Subject: Small indexing table for our assembly machines

Hello,

We build bench-size machines that assemble and test small parts. We need a compact air-driven indexing table that turns a tooling plate clockwise in six equal steps and locks it at each station. We expect to take 400 a year. It sits in the middle to upper price range: cost matters, but accuracy comes first.

It bolts to our machine bed from above with four M5 cap screws on a 66 mm square. Two 9 mm centring rings, 2 mm deep, locate it at diagonally opposite screws. With adjusters and plugs, but without hose fittings, it must stay within 95 mm wide, 155 mm long and 50 mm high, and weigh under 1.5 kg.

Our tooling centres in a 17 H7 bore. It is held by M4 screws on a 58 mm circle at 15, 135, 195 and 315 degrees, with a 4 mm pin at 255 degrees, counted anticlockwise from the table's right-hand side. Screws may reach 7 mm below the face.

Air is filtered and dry, 4 to 8 bar, from one bistable 5/2 valve through two M5 fittings. The controller only switches that valve, so everything else must happen in the right order by itself. Our 6.5 mm inductive switches, in G1/8 ports, must see both ends of the drive's movement.

At 6 bar we need 1 Nm at the table, and 100 steps a minute with tooling of 50 kg cm². Speed and softness of arrival must be adjustable from one side. Stations must repeat within ±0.03 mm on a 120 mm circle, with face run-out under 0.05 mm.

At a station it must hold 40 Nm, also if the air fails. At rest it must take 3 kN down, 2.5 kN sideways or 60 Nm of tilt. Small chips and dust fall on it.

The maker should have ordinary milling, turning, grinding and gear cutting, with outside suppliers for castings, mouldings, sheet metal, laser and wire cutting, springs, heat treatment, coatings and catalogue parts.

Regards,
Machine design, assembly equipment

---

## What the numbers ask for

- **Locked torque.** The 66 mm screw square with 10 mm counterbores leads to an 80 mm body. A 16 mm lock cylinder fits at 30 mm radius, leaving 2 mm to the front face. There, 40 Nm becomes 40 / 0.030 = 1,333 N.
- **Accuracy.** The 120 mm circle has twice the lock's radius, so every error at the lock doubles.
- **Drive.** 1 Nm must remain after seal friction, which I estimate at 15 N per rack seal.
- **Sequence.** One valve gives two signals. Unlock, couple, turn, lock, uncouple and reset must follow from them at any pressure from 4 to 8 bar.

## Turning one way with a drive that goes back and forth

| Choice | Taken | Alternative | Why it loses |
|---|---|---|---|
| Drive | two single-acting racks on one pinion | one double-acting rack | needs pressure, and a second gasket, at the rear cover |
| Coupling | dog clutch | ratchet pawl | the tooling runs ahead of a pawl when the drive slows |
| Lock | parallel bolt with conical nose | bolt with 20° taper a side | at 1,333 N and friction 0.1 in seat and guide it is pushed out with about 200 N; a 7 N spring cannot hold that without air |
| Sequence | lock piston is also the racks' valve | restrictors for delay | the delay changes with pressure and friction |
| Table bearing | one four-point bearing | two bearings 20 mm apart | 60 Nm puts 3 kN on each, and the lower one takes the pinion's room |

A 12 mm rack piston gives 68 N at 6 bar. Less two seals, that is 38 N × 18 mm = 0.68 Nm, too little. A 15 mm piston gives 106 N, and (106 − 30) × 18 mm = 1.37 Nm before the absorber's spring.

The pinion has 36 teeth of module 1, six to a station. Its stroke is 19.0 mm, or 60.48°. The extra 0.48° takes up half the play of the 4 mm dogs in their 4.2 mm seats.

## One piston keeps the order

Port A pushes the lock piston down 3 mm. Port B and a spring push it up. A fork carries the clutch ring with it.

| Travel down | Event |
|---|---|
| 0.7 mm | dog tips enter the pinion |
| 1.1 mm | the bolt's parallel shank leaves its seat |
| 1.3 mm | the dogs are in at full diameter |
| about 2.3 mm | the drive rack's port begins to open |
| 2.4 mm | the nose is out |

Nose and dogs overlap, so the plate is never free. On the way up, the return rack's port opens only after the bolt is in. Pinion and racks then reset while the plate stands locked. The idle rack's air leaves between the piston's two seals, through a speed needle and a silencer.

The nose gathers (6.4 − 4.7) / 2 = 0.85 mm at 30 mm radius, or 1.6°. A coasting plate can lead by about 1.2°.

## Holding 40 Nm within hundredths

The bolt is ground to 5.995 ± 0.001 mm, for seats and a guide of 6 ± 0.002 mm, so its play in each is 0.002 to 0.008 mm. The shank bears over 1.1 mm, so the pressure is 1,333 / (5.995 × 1.1) = 202 MPa. The guide slot is 0.05 mm longer radially, so only its flanks locate and run-out cannot jam the bolt. A 5 mm dowel takes the torque from bearing carrier to housing.

The 40 × 52 × 7 bearing has a static rating of 7 kN. Downward load goes straight into a housing ledge; the carrier's lip nips the outer ring from above.

## Arriving softly

The return rack meets the absorber's rod after 10 mm and pushes it 9 mm of its 10 mm stroke. A hard stop ends the step. The absorber sits 3.5 mm inboard of the rack's axis, because on that axis its 18 mm nut flange would run over the cover screws' counterbores. Needle and absorber both face the front.

## Making 400 a year

Casting dies do not pay at this number. Only the wiper gets a mould, a small turned one. The index seats, with a position tolerance of 0.008 mm, need jig grinding; whether the maker has it is open, and if not, it must be bought in.

| Piece | Material | Process | What it asks of the shape |
|---|---|---|---|
| Housing | 7075-T6 | milled, bored, drilled, hard anodised | straight air drillings, closed with balls |
| Front and rear covers | 6061-T6 | milled, anodised | open channels on the front one's inner face |
| Gasket | NBR | laser-cut sheet | one thickness |
| Plate | C45 | turned, drilled, ground, blackened | flat faces |
| Spindle, bearing carrier | 31CrMoV9 | turned, milled, nitrided, ground, blackened | index seats and guide open to the wheel |
| Wiper | NBR | moulded | parting line away from the wiping edge |
| Ring nut | C45 | turned, blackened | slots for a tool |
| Pinion | 16MnCr5 | hobbed, case-hardened, ground | free run-out for the hob |
| Two racks | 42CrMo4 | turned, teeth cut, nitrided | metal left under the roots |
| Shift fork | 42CrMo4 | milled, nitrided | round inside corners |
| Clutch ring | O1 | turned, milled, hardened, wire-cut | hexagon right through |
| Stroke stops | O1 | turned, hardened, ground | length ground to suit |
| Lock piston | 420 stainless | turned, hardened, ground | plain grooves |
| Bottom cap | 6061-T6 | turned | groove for an O-ring |
| Throttle needle | brass | turned | thread relief |
| Lock spring | spring steel | coiled | free length 15.7 mm |

Bought: bearing, plain bushes, absorber and sealing locknut, O-rings, PTFE guide bands, silencer disc, balls, dowels, clips, screws, plugs and sealing washers.

## Putting it together

1. Press balls, foot bush and dowels into the housing; lay in the rod seal.
2. Slide in both racks; fit stops and rear cover.
3. With the return rack on its stop and the drive rack forward, lower in the pinion, its mark toward the lock.
4. Fit lock piston, spring, cap and circlip from below.
5. Lower in fork and clutch ring together; clip the fork.
6. Build carrier, bearing and nut onto the spindle and lower it in. Drive the carrier screws through the index seats.
7. Fit wiper and plate; measure run-out.
8. Fit the front cover with its needle, silencer and gasket, then the plugs and the absorber. Test for leaks and measure every station.

## Checked against the brief

| Target | Verdict |
|---|---|
| Six steps, clockwise | met; the direction is fixed |
| 95 × 155 × 50 mm | met: 84 × 137.5 × 45 mm |
| Under 1.5 kg | met: 1.34 kg |
| Bed, tooling and air interfaces | met: M5 screws on 66 mm, rings 9 × 2 mm; bore 17 H7, M4 and 4 mm pin holes on 58 mm, 7.2 mm deep; two M5 ports |
| Switches see both ends | to be tested: rods on the drive rack end only 0.5 mm past each switch's axis, and the front switch must stand the cylinder's pressure, and the buyer has to be asked whether his does; the bolt itself is not sensed |
| One valve, order kept | order met by port positions, but a new step called before the racks are home can be missed. So the controller must wait for the end switches, which the buyer has yet to agree |
| 4 to 8 bar | to be tested: at 4 bar, 65 N less 10 N of spring leaves 55 N for three sliding seals. At the rack seals' 1 N per mm of diameter they take 16 + 16 + 7 = 39 N, so 16 N is left. That is why the spring has 0.75 mm wire: 0.9 mm would press with 23 N and leave only 3 N. The price is a weaker lift of the bolt without air |
| 1 Nm at 6 bar | to be tested; estimate 1.2 Nm |
| 100 steps a minute, 50 kg cm² | to be tested; at an estimated 0.3 m/s the stroke takes 63 ms of the 600 ms, before run-up, braking, locking and return. The tooling's 0.5 × 0.005 × (0.3 / 0.018)² = 0.7 J and the drive's push must be checked against the absorber's rating |
| Both adjusters on one side | met |
| ±0.03 mm on 120 mm | to be tested; if all limits add up, (0.004 + 0.004 + 0.004) × 2 = 0.024 mm, before run-out. This is what the bolt's ±0.001 mm is for, at the cost of measuring each one: at 5.992 ± 0.002 mm it would be (0.006 + 0.006 + 0.004) × 2 = 0.032 mm. Free sliding, and run-out within the 0.006 mm left, have to be tested |
| Run-out 0.05 mm | to be tested on each table |
| 40 Nm locked | to be tested: the mean seat pressure is moderate, but the bolt leans on the guide's edge, where I estimate a peak of 1,500 to 1,700 MPa; what bolt and guide can bear there must be worked out |
| Locked without air | open until the bolt is in, see the weak spots below; met from then on: the parallel shank is not pushed out, and the spring's 7 N carry the 0.3 N that piston, fork and clutch ring weigh |
| 3 kN down | met: bearing rating 7 kN |
| 2.5 kN sideways | to be tested; estimated bearing load 4.0 kN with the force at the tooling face |
| 60 Nm tilt | to be tested; 2 × 60 / 0.046 = 2.6 kN on the balls |
| Chips and dust | to be tested; a wiper closes the gap under the plate |
| Price level | not costed; it needs quotes for 400 a year |

The program's load cases are set above the brief: 50 Nm locked, 3.5 kN down, 3.1 kN sideways and 73 Nm of tilt.

Some weak spots remain. If air fails in mid-step, the spring's 10 N will hardly lift the piston against its seals, and a plate that has just arrived stays unlocked too. This is open: the lock needs easier-running seals, or a larger piston with a stronger spring, for which the housing must grow toward the front. If B is fed between stations, the bolt stops against the disc after 0.6 mm and the plate waits until A finishes the step. The housing is only 1.1 mm thick outside the circlip groove; its strength under the cap's 171 N at 8 bar must be worked out. Seals, bands and absorber wear and need replacing.

design.py (build123d, millimetres) builds the pieces and their assembly, and ends with product, the parts list, where each made piece names the folder of its shop programs. Its other words: bodies: what moves as one, the first standing still; joins: how the copies of a body hold; joints: a tree, each at 0 in the pose drawn; after: joints that move first; holds_by: the pair that keeps a setting, or hand, or load; stops: copies that meet at the end of a range; couples: gears, screws, belts and cables; followers: pushed along until they touch; springs: their two ends; order: each copy with the way it comes from, and how far; show: about six seconds of the product at work; stands: false if it is held, hung or bolted down; mounted: what a wall, door or bench holds; pushed: stays until it is moved on; carries: the load of its use; yearly: how many are made in a year; spec: the ratings, loads, sizes and flows of such a product; tolerances: datums, sizes and fits that matter, by piece. Part 1 of 2:

FILE: design.py
"""Pneumatic rotary indexing table with six stations, turning clockwise; the direction is fixed when it is ordered.

Ports A and B feed only the lock piston, which is also the spool of a 5/2 valve for the two racks.
A drops it: the bolt leaves the plate and the fork couples the pinion. Only then is the drive rack's port uncovered.
B lifts it, with a spring: the bolt enters and the dogs leave. Only then is the return rack's port uncovered.
The idle rack's air leaves between the piston's two seals, through the speed needle and a silencer.
The absorber slows the step, and a hard stop ends it.
"""
from math import acos, cos, degrees, pi, radians, sin, tan

from build123d import *


# Housing
BODY, BODY_H = 80, 39
HALF = BODY / 2
BOSS_D, BOSS_H = 81, 1.2
BOSS_Z = BODY_H + BOSS_H
BOLT_AT, BOLT_D, BOLT_CHAMFER = 33, 5.5, 0.6  # ISO 4762 M5 mounting screws
BOLT_SINK = (10, 6)  # a hole's steps are (diameter, depth)
BOLTS = [(i * BOLT_AT, j * BOLT_AT) for i in (-1, 1) for j in (-1, 1)]
RING_SEATS, RING_SEAT = [BOLTS[0], BOLTS[3]], (9, 2)  # H7, for two centring rings
AXIS_Z = 15.7  # racks, sensors and absorber
GEAR_ROOM_D, GEAR_FLOOR = 39, 9
BEARING_ROOM_D, NUT_ROOM_D, NUT_FLOOR = 52.4, 47, 24.5
FORK_ROOM, FORK_FLOOR = 12.5, 19.6

# Gearing
STATIONS, MODULE, TEETH, PRESSURE_ANGLE, BACKLASH = 6, 1, 36, 20, 0.05  # six teeth a station
STEP = 360 / STATIONS
PITCH, PITCH_R = pi * MODULE, MODULE * TEETH / 2
PINION_Z, PINION_W = GEAR_FLOOR + 1, 8
JOURNAL, JOURNAL_PLAY, BUSH_D, BUSH_FLANGE, BUSH_L, BUSH_CHAMFER = 15, 0.04, 17, 23, 9, 0.4  # ISO 3547 wrapped bushes
DOG_R, DOG_D, DOG_L, DOGS, DOG_SEAT, DOG_CHAMFER = 12, 4, 2.6, 3, (4.2, 2.8), 0.3
TIMING_MARK = (PITCH_R - 2.2, 1.2)  # radius and size; it faces the lock when the return rack is on its stop
SWING = STEP + degrees((DOG_SEAT[0] - DOG_D) / 2 / DOG_R)  # with the dogs' play; a plate that coasts leads by 1.2 degrees, the bolt gathers 1.6
STROKE = PITCH_R * radians(SWING)

# Racks
RACK_X, BORE, RACK_D, RACK_L, RACK_CHAMFER = 21.5, 15, 14.6, 56.5, 0.3
RACK_FRONT = -39  # a piston's face at the front end of its stroke
RACK_LINE = RACK_X - PITCH_R  # from a rack's axis to its pitch line
RACK_GAPS = (11, 48)  # the toothed length, from the piston's face
CORD, GROOVE_W, GROOVE_H = 1.5, 1.8, 1.33  # sliding seals, squeezed 11%
FINE_CORD, FINE_GROOVE_W, FINE_GROOVE_H = 1, 1.4, 0.75  # seals of cap and needle
LEAD_IN, LEAD_ANGLE = 0.25, 30  # of every bore that a seal enters
RACK_SEAL_AT, BANDS_AT, BAND_W, BAND_T = 1.9, (3.8, 53), 2.5, 1.55  # a guide band at each end keeps the steel off the bore
HEAD_L = BANDS_AT[0] + BAND_W
TARGET_D, TARGET_Y, TARGET_ROOM = 7, 47.5, (8, 9.5)  # the rods that the sensors see, in the last millimetre of the stroke
TARGET_FRONT = TARGET_Y + RACK_FRONT
TARGET_REAR = TARGET_Y - (RACK_FRONT + STROKE + RACK_L)
STOP_L = HALF - (RACK_FRONT + STROKE + RACK_L)  # ground to suit: the stops set both ends of the step
STOP_D, STOP_BORE, STOP_FLANGE, STOP_FLANGE_T, STOP_SEAT = 14.8, 8, 16.8, 1.45, (17, 1.5)

# Main bearing and its carrier
BEARING_ID, BEARING_OD, BEARING_W, BEARING_Z = 40, 52, 7, 28
INNER_RING_OD, OUTER_RING_ID = 44, 48.5
BEARING_MIDDLE, BEARING_TOP = BEARING_Z + BEARING_W / 2, BEARING_Z + BEARING_W
CARRIER_D, CARRIER_Z, CARRIER_TOP, CARRIER_WELL, CARRIER_RIM, CARRIER_RIM_TOP = 75, 30, 36.2, 70.6, 73, 40.5
LIP_Z = BEARING_TOP - 0.03  # the carrier is ground to suit, so that its lip nips the outer ring
CARRIER_SCREWS, CARRIER_SINK, CARRIER_PIN = (30, 150, 210, 330), (6, 3.2), 5
PIN_FIT = 0.02  # a dowel is so much tight in one piece, and free in the other
SLIP = 0.02  # play of the ground spigots
CARRIER_PIN_HOLE = [(CARRIER_PIN - PIN_FIT, 5), (4.8, 5.6)]
NUT_D, NUT_H, NUT_PITCH, NUT_SLOT, NUT_CHAMFER = 46, 3, 0.75, (4, 1), 0.3
NUT_Z = BEARING_Z - NUT_H

# Wiper: its bead shows under the plate, and bears lightly on it
BEAD_D, BEAD_CORD, BEAD_Z = 79.4, 1.3, 41.15
WIPER_Z, WIPER_BORE, WIPER_TOP, WIPER_WEB = 38.2, 72.7, 40.9, 0.4  # its foot is squeezed between carrier and housing

# Plate and hub
PLATE_D, PLATE_TOP, RIM_Z, PLATE_CHAMFER = 78.5, 45, 41.6, 0.4
HUB_D, HUB_TOP = 49, 44.4
PLATE_FOOT = 65  # leaves the index seats a vent
PLATE_R, PLATE_TURN = 29, 45  # circle of all holes, and the angle of the first screw
PLATE_SCREWS = [PLATE_TURN + 60 * k for k in range(6)]
TOOL_TAPS = [PLATE_TURN + a for a in (-30, 90, 150, 270)]  # M4, for the tooling
TOOL_DOWEL, TOOL_DOWEL_D = PLATE_TURN + 210, 4  # H7, for the tooling
TOOL_RELIEF = (4.5, 3)  # in the index disc, for the tips of the tooling's screws and dowel
PLATE_PIN_AT, PLATE_PIN = PLATE_TURN + 30, 4
PLATE_PIN_HOLE = [(PLATE_PIN + PIN_FIT, 2.6), (3.8, 3.2)]
PLATE_SINK, SINK_CHAMFER = (7.5, 3), 0.3
HUB_HOLES, HUB_R, HUB_HOLE, HUB_CHAMFER = [PLATE_TURN - 60, PLATE_TURN + 120], 15, (4, 5), 0.4
MOUTH, MOUTH_CHAMFER, PASSAGE = (17, 7), 1, 10  # H7, centres the tooling
FLANGE_D, FLANGE_Z, FLANGE_TOP = 70, 36.5, 40.8  # the index disc
HEX_AF, HEX_Z, HEX_TOP, CLUTCH_ROOM, SPINDLE_Z = 17, PINION_Z + PINION_W + 0.3, 26.2, 32, 1
HEX_BLANK, HEX_END, HEX_LEAD = 20, 16.6, 1  # cones on hexagon and clutch ring lead them together
RELIEF_W, RELIEF_H, RELIEF_Z = 1, 0.6, BEARING_Z - 0.2

# Lock and clutch, drawn locked
SHIFT, LOCK_R, LOCK_AT = 3, 30, 270
SEATS = [LOCK_AT + STEP * k for k in range(STATIONS)]
# The bolt's nose pulls the plate in; its parallel shank then holds, so it neither wedges nor is pushed out
LOCK_D, BOLT_PLAY, LOCK_TIP, NOSE_L, NOSE_D, SEAT_CHAMFER = 6, 0.005, 38.9, 1.1, 4.7, 0.2
GUIDE_FLOAT = 0.05  # the bolt's guide is so much longer radially: only its flanks locate
LOCK_BAND, BOLT_BAND, SEAT_POSITION, GUIDE_POSITION = [-0.002, 0.002], [-0.001, 0.001], 0.008, 0.02  # guide and seats, and the bolt, set the indexing error
LOCK_BORE, LOCK_BORE_H, NECK_D, NECK_BORE, NECK_SEAL_Z = 16, 16.4, 7, 7.1, 18
PISTON_D, PISTON_Z, PISTON_TOP, PISTON_BOSS = 15.4, 8.1, 16.1, 12  # the boss stops it against the cylinder's roof
PISTON_SEALS, WAIST, WAIST_W = (9.7, 14.5), 14, 1.6
WAIST_Z = sum(PISTON_SEALS) / 2
SPRING_ROOM, SPRING_TOP = 10, 14.7
SPRING_D, SPRING_WIRE, SPRING_COILS, SPRING_FREE = 9.5, 0.75, 4, 15.7  # 7 N keep it locked without air; more would hinder unlocking at 4 bar
CLIP_BORE, CLIP_Z, CLIP_T, CLIP_GROOVE = 17, 1.2, 1, (17.8, 1.1)  # DIN 472 17 x 1
CAP_D, CAP_Z, CAP_H, CAP_BOSS, CAP_PLAY = 16.5, CLIP_Z + CLIP_T, 2.6, 6, 0.06
SPRING_Z = CAP_Z + CAP_H
LOCK_STEPS = [(CLIP_BORE, CLIP_Z + CLIP_GROOVE[1]), (CAP_D, 5.3), (LOCK_BORE, LOCK_BORE_H)]  # each clears the seals of the next
CLUTCH_D, CLUTCH_NECK, CLUTCH_Z, CLUTCH_H, CLUTCH_LIP, CLUTCH_GROOVE, HEX_PLAY = 29, 23, 21.3, 4.6, 1.45, 2.1, 0.03
FORK_T, FORK_HUB, FORK_H, FORK_W, FORK_GAP, FORK_TIP, FORK_ROOT = 2, 11, 4.2, 29, 23.4, 3, 4
FORK_Z, FORK_BORE = CLUTCH_Z + CLUTCH_LIP + (CLUTCH_GROOVE - FORK_T) / 2, 6.01
FORK_CLIP, E_PLAY = (5, 11, 0.7), 0.05  # DIN 6799 5: groove, outside, thickness

# Covers: x as in the product, y up from the racks' axis, z outward
COVER_T, COVER_H, COVER_END, COVER_CORNER, NOSE_CUT, COVER_CHAMFER = 11.5, 31, 32, 2.7, 8.2, 0.5
PAD_T, PAD_W, PAD_END = 2, 13, -25
COVER_SCREWS = [(i * 27, j * 10.75) for i in (-1, 1) for j in (-1, 1)]
COVER_SINK, M4_CLEAR, M3_CLEAR = (8, 4), 4.5, 3.4
COVER_TAP, CARRIER_TAP = [(4, 10), (3.3, 11.5)], [(3, 5.8), (2.5, 6.8)]
COVER_PINS, COVER_PIN, COVER_PIN_L = [(14, 11.6), (-14, -11.6)], 3, 6  # centre the needle on its seat
COVER_PIN_SEAT, COVER_PIN_HOLE = [(COVER_PIN - PIN_FIT, 3.5), (2.8, 4.1)], [(COVER_PIN + PIN_FIT, 3), (2.8, 3.6)]
SENSOR_Z, G18, G18_PITCH = 7, 9.73, 0.907
SENSOR_PORT = [(G18, 8.5), (8.8, 10.5), (7, HALF - RACK_X)]  # ISO 1179 G1/8, for a 6.5 mm switch
PLUG_HEAD, PLUG_H, PLUG_L, WASHER_T, WASHER = 14, 3, 8, 1, (10, 13.5)  # DIN 908 G1/8, on a ring of DIN 7603's sizes
ABSORBER_X, ABSORBER_D, SPOT_FACE = 18, 12, (19, 0.3)  # M12x1
ABSORBER_THREAD, ABSORBER_BODY, ABSORBER_END, ABSORBER_PLAIN, KNOB_D = 37.5, 41.5, 44, 11, 10.5
ABSORBER_ROOM = (13, 2)
ROD_D, ROD_OUT, ROD_STROKE = 4, 12, 10
LOCKNUT_AF, LOCKNUT_H, LOCKNUT_FLANGE = 15, 5, (18, 1.3)
THREAD_SEAL = (ABSORBER_D, 15, 1.5)  # the locknut's own ring: the thread cuts into it, and the spot face closes it in
GREASE, GREASE_D, GREASE_TAP = (0.5, 9), 3, [(5, 6.3), (4.2, 7.8)]  # a set screw closes the grease way
GREASE_WAY, GREASE_L = (9.5, 6.8), 25  # ends over the pinion's teeth, beside the clutch
VALVE_X, VALVE_Y, VALVE_D, VALVE_TOP = -12, 7, 6.5, 8.5
THROTTLE, EXHAUST = (VALVE_X, VALVE_Y), (VALVE_X, -VALVE_Y)
VALVE_FLOOR, VALVE_ROOM, SILENCER_T, SILENCER_PRESS, SILENCER_WAY = 4, (5, 4), 3, 0.04, (5, 7)

# Speed needle, drawn two turns open; two more bring its clip against the cover
NEEDLE_THREAD, NEEDLE_PITCH, NEEDLE_SET, NEEDLE_THREAD_Z, NEEDLE_RELIEF = 4, 0.5, 1, 0.5, (3.2, 1)
NEEDLE_HEAD_D, NEEDLE_HEAD, NEEDLE_KEY, NEEDLE_PILOT = 6.4, 2.8, (2.5, 1.8), (2.45, 2.3)
NEEDLE_STEM, NEEDLE_CONE, NEEDLE_TAPER, NEEDLE_CLIP = 2.6, (-5.5, -1.5), 0.1, (1.9, 4.5, 0.5)  # DIN 6799 1.9
VALVE_SEAL_Z = VALVE_TOP - NEEDLE_HEAD / 2

# Air passages: places on the port face are (toward the front, height)
PORTS, PORT = [(0, 20.2), (0, 6.5)], [(5, 5.5), (4.2, 7.5)]  # A and B, M5
CROSS_Y, CROSS_Z = 23.2, 5
BALLS = [(side * u, z) for side in (1, -1) for u, z in ((CROSS_Y, CROSS_Z), (CROSS_Y, 13.5), (18, 7.6))]
BALL_D, BALL_SEAT, BALL_SUNK, MOUTH_BREAK = 2.5, (2.45, 3), 1.3, 0.25
DUCT, SPARE_L = 2, 4.5
# Line A runs back, down, across under the racks and forward to the cover; line B runs straight under the lock piston
GALLERY_A, GALLERY_MOUTH = (PORT[1][1] - HALF, AXIS_Z - PORTS[0][1]), (3, 10)  # from the rear face; its ball sits beyond the bolt's hole
DROP, FEED_A, FEED_B = (GALLERY_A[0], -CROSS_Y), (11, CROSS_Z - AXIS_Z), (-18, CROSS_Z - AXIS_Z)
LINK_B, CROSS_B = (0, CROSS_Z + 0.5), (1.5, HALF - 2)
RISER, RISER_H = (VALVE_X + 0.5, 27), AXIS_Z + VALVE_Y + 1  # from the needle's seat to the silencer

# The lock cylinder's ports on the front face, their inner edges brushed round
UNCOVER = 2.4  # the travel that brings a seal over a rack's port: bolt or dogs are clear by then
DRIVE_PORT, RETURN_PORT = (-5.1, PISTON_SEALS[1] - UNCOVER - AXIS_Z), (5.1, PISTON_SEALS[0] - SHIFT + UNCOVER - AXIS_Z)
UNLOCK, VENT = (-1.6, 0), (1.9, WAIST_Z - SHIFT / 2 - AXIS_Z)  # line A, and the exhaust; no seal crosses these
LOCK_PORTS, LOCK_PORT_L = [([DRIVE_PORT, RETURN_PORT], 0.7), ([VENT], 0.8), ([UNLOCK], 1.2)], 4.5  # 0.7 limits the racks to 0.3 m/s

# Channels in the front cover; the gasket is a narrow frame round them, with room to spread in its bed
CHANNEL_W, CHANNEL_H, GASKET_SLOT, GASKET_LAND, GASKET_ROOM, GASKET_T, GASKET_BED = 1.5, 1.8, 2, 1.65, 0.35, 1, 0.75  # sheet to ISO 3302-1 ST1
CHANNELS = [[FEED_A, (UNLOCK[0], -10), UNLOCK], [DRIVE_PORT, (-RACK_X, 0)], [RETURN_PORT, (ABSORBER_X, 0)], [VENT, (VENT[0], 3.5), THROTTLE]]
CHAMBERS = [((-RACK_X, 0), BORE), ((RACK_X, 0), BORE), ((ABSORBER_X, 0), ABSORBER_ROOM[0]), (THROTTLE, VALVE_ROOM[0])]
NEEDLE_CLIP_Z = GASKET_BED - NEEDLE_SET - NEEDLE_CLIP[2]

FRONT = Plane((0, -HALF, AXIS_Z), x_dir=(1, 0, 0), z_dir=(0, -1, 0))
REAR = Plane((0, HALF, AXIS_Z), x_dir=(1, 0, 0), z_dir=(0, 1, 0))
LEFT = Plane((-HALF, 0, 0), x_dir=(0, -1, 0), z_dir=(-1, 0, 0))
BOTTOM = Plane((0, 0, 0), x_dir=(1, 0, 0), z_dir=(0, 0, -1))
SENSOR = Plane((-HALF, 0, SENSOR_Z), x_dir=(0, -1, 0), z_dir=(-1, 0, 0))  # on a cover
LONG_DUCTS = [(REAR, GALLERY_A, DUCT, HALF + DUCT / 2), (LEFT, (-CROSS_Y, CROSS_Z), DUCT, HALF + FEED_A[0] + DUCT), (FRONT, FEED_A, DUCT, HALF + CROSS_Y),
              (FRONT, FEED_B, DUCT, HALF + DUCT), (LEFT, (CROSS_Y, CROSS_Z), *CROSS_B)]  # face, place, diameter and depth; lines A and B
RACKS, CENTRE = [(-RACK_X, 0), (RACK_X, 0)], [(0, 0)]
ABOVE, BELOW = (Align.CENTER, Align.CENTER, Align.MIN), (Align.CENTER, Align.CENTER, Align.MAX)


def level(z):
    return Plane.XY.offset(z)


def around(radius, angles):
    return [(radius * cos(radians(a)), radius * sin(radians(a))) for a in angles]


def holes(face, places, *steps, mouth=0, angle=45):
    """Stepped holes into a face, with a chamfer at the mouth."""
    with Locations(face), Locations(*places):
        for d, depth in steps:
            Cylinder(d / 2, depth, align=BELOW, mode=Mode.SUBTRACT)
        if mouth:
            Cone(steps[0][0] / 2, steps[0][0] / 2 + mouth, mouth / tan(radians(angle)), align=BELOW, mode=Mode.SUBTRACT)


def turned(*corners, mode=Mode.ADD):
    """Revolves an outline of (diameter, z) corners about z; a third number chamfers that corner."""
    with BuildSketch(Plane.XZ) as section:
        Polygon(*[(d / 2, z) for d, z, *_ in corners], align=None)
        for d, z, *size in corners:
            if size:
                chamfer(section.vertices().sort_by_distance((d / 2, z, 0))[0], size[0])
    revolve(section.sketch, Axis.Z, mode=mode)


def groove(root, z, width):
    """An outside groove from z upward."""
    turned((root, z), (BODY, z), (BODY, z + width), (root, z + width), mode=Mode.SUBTRACT)


def socket(z, across_flats, depth):
    with BuildSketch(level(z)) as key:
        RegularPolygon(across_flats / 2, 6, major_radius=False)
    extrude(key.sketch, -depth, mode=Mode.SUBTRACT)


def slots(paths, width):
    with BuildSketch(mode=Mode.PRIVATE) as sketch:
        for path in paths:
            for a, b in zip(path, path[1:]):
                SlotCenterPoint((Vector(a) + Vector(b)) / 2, b, width)
    return sketch.sketch


def air_spaces(margin):
    """The chambers and channels that the gasket surrounds, widened all round."""
    with BuildSketch(mode=Mode.PRIVATE) as sketch:
        add(slots(CHANNELS, GASKET_SLOT + 2 * margin))
        for place, d in CHAMBERS:
            with Locations(place):
                Circle(d / 2 + margin)
    return sketch.sketch


def make_housing():
    with BuildPart() as housing:
        Box(BODY, BODY, BODY_H, align=ABOVE)
        with Locations(level(BODY_H)):
            Cone(BOSS_D / 2, BOSS_D / 2 - BOSS_H, BOSS_H, align=ABOVE)
        Box(BODY, BODY, BOSS_Z, align=ABOVE, mode=Mode.INTERSECT)
        holes(level(BODY_H), BOLTS, BOLT_SINK, (BOLT_D, BODY_H), mouth=BOLT_CHAMFER)
        holes(BOTTOM, [(x, -y) for x, y in RING_SEATS], RING_SEAT)
        # Rooms of carrier, bearing, ring nut, pinion and fork
        holes(level(BOSS_Z), CENTRE, (CARRIER_D, BOSS_Z - CARRIER_Z), (BEARING_ROOM_D, BOSS_Z - BEARING_Z),
              (NUT_ROOM_D, BOSS_Z - NUT_FLOOR), (GEAR_ROOM_D, BOSS_Z - GEAR_FLOOR))
        holes(level(GEAR_FLOOR), CENTRE, (BUSH_D, GEAR_FLOOR), mouth=BUSH_CHAMFER)
        with BuildSketch(level(FORK_FLOOR)):
            SlotCenterPoint((0, -LOCK_R / 2), (0, 0), FORK_ROOM)
        extrude(amount=CARRIER_Z - FORK_FLOOR, mode=Mode.SUBTRACT)
        holes(level(CARRIER_Z), around(LOCK_R, CARRIER_SCREWS), *CARRIER_TAP)
        holes(level(CARRIER_Z), [(0, LOCK_R)], *CARRIER_PIN_HOLE)
        # Cylinders
        holes(FRONT, RACKS, (BORE, BODY), mouth=LEAD_IN, angle=LEAD_ANGLE)
        holes(REAR, RACKS, STOP_SEAT)
        lock, depth = [(0, LOCK_R)], 0
        for d, floor in LOCK_STEPS:
            holes(BOTTOM.offset(-depth), lock, (d, floor - depth), mouth=LEAD_IN if depth else 0, angle=LEAD_ANGLE)
            depth = floor
        holes(BOTTOM, lock, (NECK_BORE, FORK_FLOOR))
        holes(BOTTOM.offset(-CLIP_Z), lock, CLIP_GROOVE)
        holes(BOTTOM.offset(GROOVE_W / 2 - NECK_SEAL_Z), lock, (NECK_D + 2 * GROOVE_H, GROOVE_W))
        for face in FRONT, REAR:
            holes(face, COVER_SCREWS, *COVER_TAP)
        holes(FRONT, COVER_PINS, *COVER_PIN_SEAT)
        holes(FRONT, [GREASE_WAY], (DUCT, GREASE_L))
        holes(LEFT, PORTS, *PORT, mouth=MOUTH_BREAK)
        holes(LEFT, BALLS, BALL_SEAT, (DUCT, SPARE_L), mouth=MOUTH_BREAK)
        # Lines A and B
        for face, place, d, depth in LONG_DUCTS:
            holes(face, [place], (d, depth))
        holes(REAR, [GALLERY_A], GALLERY_MOUTH, (BALL_SEAT[0], GALLERY_MOUTH[1] + BALL_SEAT[1]))
        holes(BOTTOM, [DROP], BALL_SEAT, (DUCT, PORTS[0][1]))
        holes(LEFT, [LINK_B], (DUCT, HALF + FEED_B[0]))
        holes(FRONT, [FEED_B], BALL_SEAT)
        # Valve ports and exhaust
        for places, d in LOCK_PORTS:
            holes(FRONT, places, (d, LOCK_PORT_L))
        holes(FRONT, [THROTTLE], VALVE_ROOM)
        holes(FRONT, [THROTTLE, EXHAUST], (DUCT, HALF - RISER[1]))
        holes(BOTTOM, [RISER], BALL_SEAT, (DUCT, RISER_H))
    return housing.part


def cover_outline():
    top = [(-HALF, COVER_H / 2 - NOSE_CUT), (NOSE_CUT - HALF, COVER_H / 2),
           (COVER_END - COVER_CORNER, COVER_H / 2), (COVER_END, COVER_H / 2 - COVER_CORNER)]
    return [(x, -y) for x, y in top] + top[::-1]


def cover_blank():
    """What both covers share: a plate with a tapered nose, a raised pad over the sensor port, and four screws."""
    with BuildPart() as cover:
        with BuildSketch():
            Polygon(*cover_outline(), align=None)
        extrude(amount=COVER_T)
        chamfer(cover.edges().group_by(Axis.Z)[-1].filter_by(lambda e: e.center().X > 1 - HALF), COVER_CHAMFER)
        with BuildSketch(level(COVER_T)), Locations((-HALF, 0)):
            Rectangle(2 * (HALF + PAD_END), PAD_W)
        extrude(amount=PAD_T, taper=45)
        split(bisect_by=Plane.YZ.offset(-HALF))
        holes(level(COVER_T), COVER_SCREWS, COVER_SINK, (M4_CLEAR, COVER_T))
        holes(SENSOR, CENTRE, *SENSOR_PORT)
        holes(BOTTOM, RACKS[:1], TARGET_ROOM)
    return cover.part


def make_rear_cover():
    return cover_blank()  # mirrors the front cover's outline


def make_front_cover():
    with BuildPart() as cover:
        add(cover_blank())
        outside = level(COVER_T)
        holes(outside, [(ABSORBER_X, 0)], SPOT_FACE, (ABSORBER_D, COVER_T))
        holes(BOTTOM, [(ABSORBER_X, 0)], ABSORBER_ROOM)
        holes(BOTTOM, [(x, -y) for x, y in COVER_PINS], *COVER_PIN_HOLE)
        holes(outside, [THROTTLE], (VALVE_D, COVER_T - VALVE_FLOOR), (NEEDLE_THREAD, COVER_T), mouth=LEAD_IN, angle=LEAD_ANGLE)
        holes(outside, [EXHAUST], (VALVE_D, COVER_T - VALVE_TOP + SILENCER_T), SILENCER_WAY, (DUCT, COVER_T), mouth=LEAD_IN, angle=LEAD_ANGLE)
        holes(outside, [GREASE], *GREASE_TAP, (GREASE_D, COVER_T))
        extrude(air_spaces(GASKET_LAND + GASKET_ROOM), GASKET_BED, mode=Mode.SUBTRACT)
        extrude(slots([*CHANNELS, [GREASE, GREASE_WAY]], CHANNEL_W), CHANNEL_H, mode=Mode.SUBTRACT)
    return cover.part


def make_gasket():
    with BuildPart() as gasket:
        extrude(air_spaces(GASKET_LAND), GASKET_T)
        extrude(air_spaces(0), GASKET_T, mode=Mode.SUBTRACT)
    return gasket.part


def make_plate():
    with BuildPart() as plate:
        turned((HUB_D, FLANGE_TOP, 0.5), (PLATE_FOOT, FLANGE_TOP), (PLATE_FOOT, RIM_Z), (PLATE_D, RIM_Z),
               (PLATE_D, PLATE_TOP, PLATE_CHAMFER), (HUB_D, PLATE_TOP, 0.5))
        top, thick = level(PLATE_TOP), PLATE_TOP - FLANGE_TOP
        holes(top, around(PLATE_R, PLATE_SCREWS), PLATE_SINK, (M4_CLEAR, thick), mouth=SINK_CHAMFER)
        holes(top, around(PLATE_R, TOOL_TAPS), (4, thick))
        holes(top, around(PLATE_R, [TOOL_DOWEL]), (TOOL_DOWEL_D, thick))
        holes(BOTTOM.offset(-FLANGE_TOP), around(PLATE_R, [-PLATE_PIN_AT]), *PLATE_PIN_HOLE)
    return plate.part


def make_spindle():
    with BuildPart() as spindle:
        floor = HUB_TOP - MOUTH[1]
        turned((PASSAGE, SPINDLE_Z), (JOURNAL - JOURNAL_PLAY, SPINDLE_Z, 0.5), (JOURNAL - JOURNAL_PLAY, HEX_TOP),
               (CLUTCH_ROOM, HEX_TOP), (CLUTCH_ROOM, NUT_Z), (BEARING_ID, NUT_Z, 0.5),
               (BEARING_ID, BEARING_TOP), (INNER_RING_OD, BEARING_TOP), (INNER_RING_OD, FLANGE_Z), (FLANGE_D, FLANGE_Z),
               (FLANGE_D, FLANGE_TOP), (HUB_D - SLIP, FLANGE_TOP), (HUB_D - SLIP, HUB_TOP),
               (MOUTH[0], HUB_TOP, MOUTH_CHAMFER), (MOUTH[0], floor), (PASSAGE, floor))
        groove(BEARING_ID - 2 * RELIEF_H, RELIEF_Z, RELIEF_W)
        with BuildSketch(level(HEX_Z)):  # the clutch ring slides on it
            RegularPolygon((HEX_AF - HEX_PLAY) / 2, 6, major_radius=False)
            Circle(PASSAGE / 2, mode=Mode.SUBTRACT)
        extrude(amount=HEX_TOP - HEX_Z)
        turned((HEX_END, HEX_Z), (HEX_BLANK, HEX_Z), (HEX_BLANK, HEX_Z + HEX_LEAD), mode=Mode.SUBTRACT)
        holes(level(HUB_TOP), around(HUB_R, HUB_HOLES), HUB_HOLE, mouth=HUB_CHAMFER)
        flange, thick = level(FLANGE_TOP), FLANGE_TOP - FLANGE_Z
        holes(flange, around(PLATE_R, PLATE_SCREWS), (4, thick))
        holes(flange, around(PLATE_R, [PLATE_PIN_AT]), (PLATE_PIN - PIN_FIT, thick))
        holes(flange, around(PLATE_R, [*TOOL_TAPS, TOOL_DOWEL]), TOOL_RELIEF)
        holes(BOTTOM.offset(-FLANGE_Z), around(LOCK_R, SEATS), (LOCK_D, thick), mouth=SEAT_CHAMFER)  # the carrier's screws go in through these
    return spindle.part


def make_carrier():
    """Holds the main bearing and the wiper, and guides the bolt."""
    with BuildPart() as carrier:
        turned((BEARING_OD, CARRIER_Z, 0.3), (CARRIER_D - SLIP, CARRIER_Z, 0.5), (CARRIER_D - SLIP, WIPER_Z), (CARRIER_RIM, WIPER_Z),
               (CARRIER_RIM, CARRIER_RIM_TOP, 0.3), (CARRIER_WELL, CARRIER_RIM_TOP), (CARRIER_WELL, CARRIER_TOP), (OUTER_RING_ID, CARRIER_TOP),
               (OUTER_RING_ID, LIP_Z), (BEARING_OD, LIP_Z))
        top, thick = level(CARRIER_TOP), CARRIER_TOP - CARRIER_Z
        holes(top, around(LOCK_R, CARRIER_SCREWS), CARRIER_SINK, (M3_CLEAR, thick))
        with BuildSketch(top), Locations((0, -LOCK_R)):
            SlotCenterToCenter(GUIDE_FLOAT, LOCK_D, rotation=LOCK_AT)
        extrude(amount=-thick, mode=Mode.SUBTRACT)
        holes(top, [(0, LOCK_R)], (CARRIER_PIN + PIN_FIT, thick))
    return carrier.part


def make_wiper():
    with BuildPart() as wiper:
        middle = BEAD_D - BEAD_CORD
        turned((WIPER_BORE, WIPER_Z), (CARRIER_D, WIPER_Z), (CARRIER_D, WIPER_TOP - WIPER_WEB), (middle, BEAD_Z - WIPER_WEB / 2),
               (middle, BEAD_Z + WIPER_WEB / 2), (CARRIER_D, WIPER_TOP), (WIPER_BORE, WIPER_TOP))
        with Locations(level(BEAD_Z)):
            Torus(middle / 2, BEAD_CORD / 2)
    return wiper.part


def make_ring_nut():
    with BuildPart() as nut:
        turned((BEARING_ID, 0), (NUT_D, 0, NUT_CHAMFER), (NUT_D, NUT_H, NUT_CHAMFER), (BEARING_ID, NUT_H))
        with PolarLocations(NUT_D / 2 - NUT_SLOT[1] + NUT_SLOT[0] / 2, 4):
            Cylinder(NUT_SLOT[0] / 2, NUT_H, align=ABOVE, mode=Mode.SUBTRACT)
    return nut.part


def make_pinion():
    base, root, tip = PITCH_R * cos(radians(PRESSURE_ANGLE)), PITCH_R - 1.25 * MODULE, PITCH_R + MODULE

    def flank(r, side):
        roll, pitch_roll = acos(min(base / r, 1)), radians(PRESSURE_ANGLE)
        a = (PITCH / 2 - BACKLASH) / (2 * PITCH_R) + tan(pitch_roll) - pitch_roll - tan(roll) + roll
        return r * cos(a), side * r * sin(a)

    with BuildSketch() as tooth:
        with BuildLine():
            for side in (1, -1):
                Spline(*[flank(base + (tip - base) * k / 4, side) for k in range(5)])
            Line(flank(tip, 1), flank(tip, -1))
            Polyline(flank(base, 1), flank(root - 0.2, 1), flank(root - 0.2, -1), flank(base, -1))
        make_face()
    with BuildPart() as pinion:
        with BuildSketch():
            Circle(root)
            with PolarLocations(0, TEETH):
                add(tooth.sketch)
        extrude(amount=PINION_W)
        holes(level(PINION_W), CENTRE, (BUSH_D, PINION_W), mouth=BUSH_CHAMFER)
        holes(level(PINION_W), around(DOG_R, SEATS), DOG_SEAT, mouth=DOG_CHAMFER)
        with Locations((0, -TIMING_MARK[0], PINION_W)):
            Cone(0, TIMING_MARK[1] / 2, TIMING_MARK[1] / 2, align=BELOW, mode=Mode.SUBTRACT)
    return pinion.part


def rack_gaps(first):
    """Middles of a rack's tooth gaps, from the piston's face, given any one of them."""
    return [u for k in range(-20, 20) if RACK_GAPS[0] < (u := first + k * PITCH) < RACK_GAPS[1]]


DRIVE_GAPS, RETURN_GAPS = rack_gaps(-RACK_FRONT), rack_gaps(-RACK_FRONT - STROKE)


def rack(gaps):
    """A piston with teeth toward +x; the flat at their tips vents the room behind it."""
    with BuildPart() as body:
        turned((0, 0), (RACK_D, 0, RACK_CHAMFER), (RACK_D, RACK_L, RACK_CHAMFER), (0, RACK_L))
        groove(BORE - 2 * GROOVE_H, RACK_SEAL_AT - GROOVE_W / 2, GROOVE_W)
        for at in BANDS_AT:
            groove(BORE - 2 * BAND_T, at, BAND_W)
        with Locations((RACK_LINE + MODULE, 0, HEAD_L)):
            Box(BORE, BORE, RACK_L, align=(Align.MIN, Align.CENTER, Align.MIN), mode=Mode.SUBTRACT)
        with BuildSketch(Plane.XZ), Locations(*[(RACK_LINE, u) for u in gaps]):
            side = [(h * MODULE, PITCH / 4 + BACKLASH / 2 + h * MODULE * tan(radians(PRESSURE_ANGLE))) for h in (1, -1.25)]
            Polygon(*side, *[(x, -y) for x, y in side[::-1]], align=None)
        extrude(amount=BORE, both=True, mode=Mode.SUBTRACT)
    return body.part


def make_return_rack():
    return rack(RETURN_GAPS)


def make_drive_rack():
    with BuildPart() as drive:
        add(rack(DRIVE_GAPS))
        for face, length in (BOTTOM, TARGET_FRONT), (level(RACK_L), TARGET_REAR):
            with Locations(face):
                Cylinder(TARGET_D / 2, length, align=ABOVE)
    return drive.part


def make_stop():
    with BuildPart() as stop:
        turned((STOP_BORE, 0), (STOP_FLANGE, 0), (STOP_FLANGE, STOP_FLANGE_T), (STOP_D, STOP_FLANGE_T),
               (STOP_D, STOP_L, 0.3), (STOP_BORE, STOP_L))
    return stop.part


def make_lock_piston():
    with BuildPart() as piston:
        bolt = LOCK_D - BOLT_PLAY
        turned((0, SPRING_TOP), (SPRING_ROOM, SPRING_TOP), (SPRING_ROOM, PISTON_Z), (PISTON_D, PISTON_Z), (PISTON_D, PISTON_TOP),
               (PISTON_BOSS, PISTON_TOP), (PISTON_BOSS, LOCK_BORE_H), (NECK_D, LOCK_BORE_H), (NECK_D, FORK_Z, 0.2), (bolt, FORK_Z),
               (bolt, LOCK_TIP - NOSE_L), (NOSE_D, LOCK_TIP), (0, LOCK_TIP))
        for z in PISTON_SEALS:
            groove(LOCK_BORE - 2 * GROOVE_H, z - GROOVE_W / 2, GROOVE_W)
        groove(WAIST, WAIST_Z - WAIST_W / 2, WAIST_W)
        groove(FORK_CLIP[0], FORK_Z + FORK_H, FORK_CLIP[2] + E_PLAY)
    return piston.part


def make_cap():
    """Its boss guides the spring and stops the lock piston."""
    with BuildPart() as cap:
        d, top = CAP_D - CAP_PLAY, SPRING_TOP - SHIFT - CAP_Z
        turned((0, 0), (d, 0), (d, CAP_H), (CAP_BOSS, CAP_H), (CAP_BOSS, top, 0.3), (0, top))
        groove(CAP_D - 2 * FINE_GROOVE_H, (CAP_H - FINE_GROOVE_W) / 2, FINE_GROOVE_W)
    return cap.part


def make_clutch_ring():
    with BuildPart() as ring:
        Cylinder(CLUTCH_D / 2, CLUTCH_H, align=ABOVE)
        groove(CLUTCH_NECK, CLUTCH_LIP, CLUTCH_GROOVE)
        socket(CLUTCH_H, HEX_AF, CLUTCH_H)
        holes(level(CLUTCH_H), CENTRE, (HEX_END, CLUTCH_H), mouth=HEX_LEAD)
        with PolarLocations(DOG_R, DOGS, LOCK_AT):
            Cylinder(DOG_D / 2, DOG_L, align=BELOW)
        chamfer(ring.edges().group_by(Axis.Z)[0], DOG_CHAMFER)
    return ring.part


def make_fork():
    with BuildPart() as fork:
        with BuildSketch() as blade:
            Circle(FORK_W / 2)
            SlotCenterPoint((0, -LOCK_R / 2), (0, 0), FORK_HUB)
            fillet([v for v in blade.vertices() if -FORK_W / 2 < v.Y < 0 and abs(abs(v.X) - FORK_HUB / 2) < 0.01], FORK_ROOT)
            SlotCenterPoint((0, FORK_W / 2), (0, 0), FORK_GAP, mode=Mode.SUBTRACT)
            with Locations((0, FORK_TIP)):
                Rectangle(FORK_W, FORK_W, align=(Align.CENTER, Align.MIN), mode=Mode.SUBTRACT)
        extrude(amount=FORK_T)
        with Locations((0, -LOCK_R)):
            Cylinder(FORK_HUB / 2, FORK_H, align=ABOVE)
        holes(level(FORK_H), [(0, -LOCK_R)], (FORK_BORE, FORK_H))
    return fork.part


def cone_d(z):
    """The needle's diameter at a height; shut, it is as wide as its seat."""
    return DUCT + NEEDLE_TAPER * (z + VALVE_ROOM[1] - NEEDLE_SET)


def make_needle():
    with BuildPart() as needle:
        under, (tip, root) = VALVE_TOP - NEEDLE_HEAD, NEEDLE_CONE
        turned((0, tip), (cone_d(tip), tip), (cone_d(root), root), (NEEDLE_STEM, root), (NEEDLE_STEM, NEEDLE_THREAD_Z), (NEEDLE_THREAD, NEEDLE_THREAD_Z, 0.3),
               (NEEDLE_THREAD, under), (NEEDLE_HEAD_D, under), (NEEDLE_HEAD_D, VALVE_TOP, 0.2), (0, VALVE_TOP))
        groove(VALVE_D - 2 * FINE_GROOVE_H, VALVE_SEAL_Z - FINE_GROOVE_W / 2, FINE_GROOVE_W)
        groove(NEEDLE_RELIEF[0], under - NEEDLE_RELIEF[1], NEEDLE_RELIEF[1])
        groove(NEEDLE_CLIP[0], NEEDLE_CLIP_Z, NEEDLE_CLIP[2] + E_PLAY)
        socket(VALVE_TOP, *NEEDLE_KEY)
        holes(level(VALVE_TOP), CENTRE, NEEDLE_PILOT)
    return needle.part


def make_spring():
    return tube(SPRING_D - 2 * SPRING_WIRE, SPRING_D, SPRING_TOP - SPRING_Z)


# Bought parts; seals are drawn with their free cord, into what squeezes them

def tube(inside, outside, length):
    with BuildPart() as ring:
        turned((inside, 0), (outside, 0), (outside, length), (inside, length))
    return ring.part


def cap_screw(d, length, head, height, key):
    with BuildPart() as screw:
        turned((0, -length), (d, -length, 0.12 * d), (d, 0), (head, 0), (head, height, 0.1 * height), (0, height))
        socket(height, key, 0.55 * height)
    return screw.part


def dowel(d, length):
    with BuildPart() as pin:
        turned((0, 0), (d, 0, d / 10), (d, length, d / 10), (0, length))
    return pin.part


def o_ring(bore, cord):
    return Torus((bore + cord) / 2, cord / 2)


def make_set_screw():
    with BuildPart() as screw:
        turned((0, -5), (5, -5, 0.6), (5, 0), (0, 0))
        socket(0, 2.5, 2)
    return screw.part


def make_plug():
    with BuildPart() as plug:
        turned((0, -PLUG_L), (G18, -PLUG_L, 0.6), (G18, 0), (PLUG_HEAD, 0), (PLUG_HEAD, PLUG_H), (0, PLUG_H))
        fillet(plug.edges().group_by(Axis.Z)[-1], 0.7)
        socket(PLUG_H, 5, 4.5)
        holes(level(PLUG_H), CENTRE, (5, 1), mouth=0.7)
    return plug.part


def make_absorber():
    with BuildPart() as body:
        inner = ABSORBER_ROOM[1]
        turned((0, inner), (ABSORBER_D, inner, 0.6), (ABSORBER_D, ABSORBER_THREAD), (ABSORBER_PLAIN, ABSORBER_THREAD + 0.5),
               (ABSORBER_PLAIN, ABSORBER_BODY, 0.3), (KNOB_D - 2, ABSORBER_BODY), (KNOB_D - 2, ABSORBER_BODY + 0.5),
               (KNOB_D, ABSORBER_BODY + 0.5), (KNOB_D, ABSORBER_END, 0.6), (0, ABSORBER_END))
        socket(ABSORBER_END, 4, 1.5)
        holes(BOTTOM.offset(-inner), CENTRE, (ROD_D + 0.04, 2 * ROD_STROKE))
    return body.part


def make_locknut():
    with BuildPart() as nut:
        with BuildSketch():
            RegularPolygon(LOCKNUT_AF / 2, 6, major_radius=False)
        extrude(amount=LOCKNUT_H)
        turned((LOCKNUT_AF - 0.4, LOCKNUT_H), (LOCKNUT_AF + 3, LOCKNUT_H - 1), (LOCKNUT_AF + 3, LOCKNUT_H), mode=Mode.SUBTRACT)
        turned((0, 0), (LOCKNUT_FLANGE[0], 0), (*LOCKNUT_FLANGE, 0.3), (0, LOCKNUT_FLANGE[1]))
        holes(level(LOCKNUT_H), CENTRE, (ABSORBER_D, LOCKNUT_H), mouth=0.4)
        holes(BOTTOM, CENTRE, THREAD_SEAL[1:])
    return nut.part


def make_outer_ring():
    with BuildPart() as ring:
        turned((INNER_RING_OD + 0.1, 0.4), (OUTER_RING_ID, 0.4), (OUTER_RING_ID, 0), (BEARING_OD, 0, 0.3), (BEARING_OD, BEARING_W, 0.3),
               (OUTER_RING_ID, BEARING_W), (OUTER_RING_ID, BEARING_W - 0.4), (INNER_RING_OD + 0.1, BEARING_W - 0.4))
    return ring.part


def make_guide_band():
    with BuildPart() as band:
        add(tube(BORE - 2 * BAND_T, BORE - 0.02, BAND_W - 0.1))
        Box(BORE, 0.6, BAND_W, align=(Align.MIN, Align.CENTER, Align.MIN), mode=Mode.SUBTRACT)
    return band.part


def make_flanged_bush():
    with BuildPart() as bush:
        turned((JOURNAL, 0), (JOURNAL, -BUSH_L), (BUSH_D, -BUSH_L), (BUSH_D, -1), (BUSH_FLANGE, -1), (BUSH_FLANGE, 0))
    return bush.part


def make_circlip():
    with BuildPart() as clip:
        with BuildSketch():
            Circle(CLIP_GROOVE[0] / 2)
            with Locations((0.4, 0)):
                Circle(7.3, mode=Mode.SUBTRACT)
            with Locations(*around(6.7, (-24, 24))):
                Circle(1.7)
                Circle(0.85, mode=Mode.SUBTRACT)
            Rectangle(CLIP_BORE, 2.4, align=(Align.MIN, Align.CENTER), mode=Mode.SUBTRACT)
        extrude(amount=CLIP_T)
    return clip.part


def e_clip(root, outside, thickness):
    with BuildPart() as clip:
        with BuildSketch():
            Circle(outside / 2)
            Circle(root / 2, mode=Mode.SUBTRACT)
            Rectangle(0.86 * root, outside, align=(Align.CENTER, Align.MAX), mode=Mode.SUBTRACT)
        extrude(amount=thickness)
    return clip.part

if __name__ == "__main__":
    front, rear, left, bottom = (Location(face) for face in (FRONT, REAR, LEFT, BOTTOM))
    lock = Pos(0, -LOCK_R)
    racks = [Location(Plane((-RACK_X, RACK_FRONT, AXIS_Z), x_dir=(1, 0, 0), z_dir=(0, 1, 0))),
             Location(Plane((RACK_X, RACK_FRONT + STROKE, AXIS_Z), x_dir=(-1, 0, 0), z_dir=(0, 1, 0)))]
    sensors = [face * Location(SENSOR) for face in (front, rear)]
    cover_screw, carrier_screw, plate_screw = cap_screw(4, 16, 7, 4, 3), cap_screw(3, 8, 5.5, 3, 2.5), cap_screw(4, 5, 7, 2.8, 2.5)
    ball, stop, plug, washer = Sphere(BALL_D / 2), make_stop(), make_plug(), tube(*WASHER, WASHER_T)
    rack_seal, piston_seal = (o_ring(bore - 2 * GROOVE_H, CORD) for bore in (BORE, LOCK_BORE))
    band, cover_pin = make_guide_band(), dowel(COVER_PIN, COVER_PIN_L)
    assembly = Compound(children=[
        Pos() * make_housing(),  # Housing-1
        *[left * Pos(u, z, -BALL_SUNK) * ball for u, z in BALLS],  # Sealing ball
        *[bottom * Pos(*place, -BALL_SUNK) * ball for place in (RISER, DROP)],  # Sealing ball
        front * Pos(*FEED_B, -BALL_SUNK) * ball,  # Sealing ball-9
        rear * Pos(*GALLERY_A, -GALLERY_MOUTH[1] - BALL_SUNK) * ball,  # Sealing ball-10
        *[front * Pos(*place, -COVER_PIN_SEAT[0][1]) * cover_pin for place in COVER_PINS],  # Cover dowel
        Pos(0, 0, PINION_Z) * make_flanged_bush(),  # Foot bush-1
        Pos(0, LOCK_R, CARRIER_Z - CARRIER_PIN_HOLE[0][1]) * dowel(CARRIER_PIN, 10),  # Carrier dowel-1
        racks[0] * make_drive_rack(),  # Drive rack-1
        racks[1] * make_return_rack(),  # Return rack-1
        *[place * Pos(0, 0, RACK_SEAL_AT) * rack_seal for place in racks],  # Rack seal
        *[place * Pos(0, 0, at + 0.05) * band for place in racks for at in BANDS_AT],  # Guide band
        *[rear * Pos(*place) * Rot(180, 0, 0) * stop for place in RACKS],  # Stroke stop
        Pos(0, 0, PINION_Z) * make_pinion(),  # Pinion-1
        Pos(0, 0, PINION_Z) * tube(JOURNAL, BUSH_D, PINION_W),  # Pinion bush-1
        lock * make_lock_piston(),  # Lock piston-1
        *[lock * Pos(0, 0, z) * piston_seal for z in PISTON_SEALS],  # Piston seal
        lock * Pos(0, 0, NECK_SEAL_Z) * o_ring(NECK_D, CORD),  # Rod seal-1
        lock * Pos(0, 0, SPRING_Z) * make_spring(),  # Lock spring-1
        lock * Pos(0, 0, CAP_Z) * make_cap(),  # Bottom cap-1
        lock * Pos(0, 0, CAP_Z + CAP_H / 2) * o_ring(15, FINE_CORD),  # Cap seal-1
        lock * Pos(0, 0, CLIP_Z) * make_circlip(),  # Circlip-1
        Pos(0, 0, FORK_Z) * make_fork(),  # Shift fork-1
        lock * Pos(0, 0, FORK_Z + FORK_H) * e_clip(*FORK_CLIP),  # E-clip-1
        Pos(0, 0, CLUTCH_Z) * make_clutch_ring(),  # Clutch ring-1
        Pos() * make_spindle(),  # Spindle-1
        Pos() * make_carrier(),  # Bearing carrier-1
        Pos() * make_wiper(),  # Wiper-1
        Pos(0, 0, BEARING_Z) * tube(BEARING_ID, INNER_RING_OD, BEARING_W),  # Bearing inner ring-1
        Pos(0, 0, BEARING_Z) * make_outer_ring(),  # Bearing outer ring-1
        Pos(0, 0, NUT_Z) * make_ring_nut(),  # Ring nut-1
        *[Pos(x, y, CARRIER_TOP - CARRIER_SINK[1]) * carrier_screw for x, y in around(LOCK_R, CARRIER_SCREWS)],  # Carrier screw
        Pos(*around(PLATE_R, [PLATE_PIN_AT])[0], FLANGE_TOP - 3.6) * dowel(PLATE_PIN, 6),  # Plate dowel-1
        Pos() * make_plate(),  # Plate-1
        *[Pos(x, y, PLATE_TOP - PLATE_SINK[1]) * plate_screw for x, y in around(PLATE_R, PLATE_SCREWS)],  # Plate screw
        front * make_front_cover(),  # Front cover-1
        rear * make_rear_cover(),  # Rear cover-1
        front * Pos(0, 0, GASKET_BED - GASKET_T) * make_gasket(),  # Gasket-1
        *[face * Pos(x, y, COVER_T - COVER_SINK[1]) * cover_screw for face in (front, rear) for x, y in COVER_SCREWS],  # Cover screw
        *[place * washer for place in sensors],  # Sealing washer
        *[place * Pos(0, 0, WASHER_T) * plug for place in sensors],  # Sensor plug
        front * Pos(*THROTTLE) * make_needle(),  # Throttle needle-1
        front * Pos(*THROTTLE, VALVE_SEAL_Z) * o_ring(5, FINE_CORD),  # Needle seal-1
        front * Pos(*THROTTLE, NEEDLE_CLIP_Z) * e_clip(*NEEDLE_CLIP),  # Needle clip-1
        front * Pos(*EXHAUST, VALVE_TOP - SILENCER_T) * dowel(VALVE_D + SILENCER_PRESS, SILENCER_T),  # Silencer-1
        front * Pos(*GREASE, COVER_T) * make_set_screw(),  # Grease screw-1
        front * Pos(ABSORBER_X, 0) * make_absorber(),  # Shock absorber-1
        front * Pos(ABSORBER_X, 0, ABSORBER_ROOM[1] - ROD_OUT) * dowel(ROD_D, ROD_OUT + ROD_STROKE),  # Absorber rod-1
        front * Pos(ABSORBER_X, 0, COVER_T - SPOT_FACE[1]) * tube(*THREAD_SEAL),  # Thread seal-1
        front * Pos(ABSORBER_X, 0, COVER_T - SPOT_FACE[1]) * make_locknut(),  # Locknut-1
    ])


def made(folder, material, finish):
    return {"folder": folder, "material": material, "finish": finish}


def bought(name, material, finish, **more):
    return {"bought": name, "material": material, "finish": finish, **more}


def thread(male, d, pitch, start, end):
    return {"male": male, "d": d, "pitch": pitch, "from": start, "to": end}


def copies(name, count):
    return [f"{name}-{k + 1}" for k in range(count)]


def put(names, way, travel):
    return {"put": [names] if isinstance(names, str) else names, "from": way, "travel": travel}


def on_front(place, z):
    return list(FRONT.from_local_coords((*place, z)))


def air(port, to, **valves):
    return {"of": "air", "bar": 6, "in": [1 - HALF, 0, PORTS[port][1]], "out": to, **valves}


NEEDLE_TURN = 360 * NEEDLE_SET / NEEDLE_PITCH
UP, DOWN, FORE, AFT, SIDE = [0, 0, 1], [0, 0, -1], [0, -1, 0], [0, 1, 0], [-1, 0, 0]
NITRIDING_STEEL = "nitriding steel 31CrMoV9"
MAIN_BEARING = f"thin-section four-point ball bearing {BEARING_ID}x{BEARING_OD}x{BEARING_W}, class P5, preloaded, static rating 7 kN"
SEALING_NUT = "flanged sealing locknut M12x1 with polyamide ring"
ABSORBER = "adjustable hydraulic shock absorber M12x1, stroke 10, with return spring, for pressure chambers"

product = {
    "name": "Pneumatic rotary indexing table",
    "yearly": 400,
    "pieces": {
        "Housing": made("housing", "aluminium 7075-T6", "#85878a anodised aluminium"),
        "Front cover": {**made("front_cover", "aluminium 6061-T6", "black anodised"), "threads": [
            thread(False, ABSORBER_D, 1, [ABSORBER_X, 0, COVER_T], [ABSORBER_X, 0, ABSORBER_ROOM[1]]),
            thread(False, NEEDLE_THREAD, NEEDLE_PITCH, [*THROTTLE, VALVE_FLOOR], [*THROTTLE, GASKET_BED])]},
        "Rear cover": made("rear_cover", "aluminium 6061-T6", "black anodised"),
        "Gasket": made("gasket", "rubber NBR", "black rubber"),
        "Plate": made("plate", "steel C45", "blackened steel"),
        "Spindle": {**made("spindle", NITRIDING_STEEL, "blackened steel"), "threads": [
            thread(True, BEARING_ID, NUT_PITCH, [0, 0, NUT_Z], [0, 0, RELIEF_Z])]},
        "Bearing carrier": made("carrier", NITRIDING_STEEL, "blackened steel"),
        "Wiper": made("wiper", "rubber NBR", "black rubber"),
        "Ring nut": {**made("ring_nut", "steel C45", "blackened steel"), "threads": [
            thread(False, BEARING_ID, NUT_PITCH, [0, 0, 0], [0, 0, NUT_H])]},
        "Pinion": made("pinion", "case-hardening steel 16MnCr5", "steel"),
        "Drive rack": made("drive_rack", "alloy steel 42CrMo4", "steel"),
        "Return rack": made("return_rack", "alloy steel 42CrMo4", "steel"),
        "Stroke stop": made("stop", "tool steel O1", "steel"),
        "Lock piston": made("lock_piston", "stainless steel 420", "stainless steel"),
        "Bottom cap": made("cap", "aluminium 6061-T6", "aluminium"),
        "Clutch ring": made("clutch_ring", "tool steel O1", "steel"),
        "Shift fork": made("fork", "alloy steel 42CrMo4", "steel"),
        "Throttle needle": {**made("needle", "brass C360", "brass"), "threads": [
            thread(True, NEEDLE_THREAD, NEEDLE_PITCH, [0, 0, NEEDLE_THREAD_Z], [0, 0, VALVE_TOP - NEEDLE_HEAD - NEEDLE_RELIEF[1]])]},
        "Lock spring": made("spring", "spring steel", "steel"),
        "Silencer": bought("sintered bronze filter disc 6.5x3", "sintered bronze", "brass"),
        "Sealing ball": {"bought": "BALL 2.5"},
        "Foot bush": bought("flanged wrapped plain bush 15x17x9", "phosphor bronze", "bronze"),
        "Pinion bush": bought("wrapped plain bush 15x17x8", "phosphor bronze", "bronze"),
        "Bearing inner ring": bought(MAIN_BEARING, "bearing steel 100Cr6", "steel"),
        "Bearing outer ring": bought(MAIN_BEARING, "bearing steel 100Cr6", "steel"),
        "Carrier dowel": {"bought": "ISO2338 5x10"},
        "Cover dowel": {"bought": "ISO2338 3x6"},
        "Plate dowel": {"bought": "ISO2338 4x6"},
        "Rack seal": {"bought": "ORING 12x1.5", "material": "rubber NBR"},
        "Piston seal": {"bought": "ORING 13x1.5", "material": "rubber NBR"},
        "Rod seal": {"bought": "ORING 7x1.5", "material": "rubber NBR"},
        "Cap seal": {"bought": "ORING 15x1", "material": "rubber NBR"},
        "Needle seal": {"bought": "ORING 5x1", "material": "rubber NBR"},
        "Guide band": bought("split piston guide band 15x11.9x2.4", "PTFE", "brown plastic", flexible=True),
        "Circlip": bought("circlip DIN 472 17x1", "spring steel", "blackened steel", flexible=True),
        "E-clip": {"bought": "DIN6799 5"},
        "Needle clip": {"bought": "DIN6799 1.9"},
        "Carrier screw": {"bought": "ISO4762 M3x8"},
        "Cover screw": {"bought": "ISO4762 M4x16", "finish": "zinc steel"},
        "Plate screw": bought("low-head socket screw M4x5, head as DIN 7984", "bolt steel 23MnB4", "zinc steel",
                              threads=[thread(True, 4, 0.7, [0, 0, 0], [0, 0, -5])]),
        "Grease screw": {"bought": "ISO4026 M5x5", "finish": "zinc steel"},
        "Sealing washer": bought("polyamide sealing washer G1/8", "PA6", "#f0e4cc plastic"),
        "Sensor plug": bought("socket screw plug DIN 908 G1/8", "free-cutting steel 11SMnPb30", "zinc steel",
                              threads=[thread(True, G18, G18_PITCH, [0, 0, 0], [0, 0, -PLUG_L])]),
        "Shock absorber": bought(ABSORBER, "steel C45", "nickel", grams=32,
                                 threads=[thread(True, ABSORBER_D, 1, [0, 0, ABSORBER_ROOM[1]], [0, 0, ABSORBER_THREAD])]),
        "Absorber rod": bought(ABSORBER, "stainless steel 420", "chrome"),
        "Thread seal": bought(SEALING_NUT, "PA6", "#f0e4cc plastic",
                              threads=[thread(False, ABSORBER_D, 1, [0, 0, 0], [0, 0, THREAD_SEAL[2]])]),
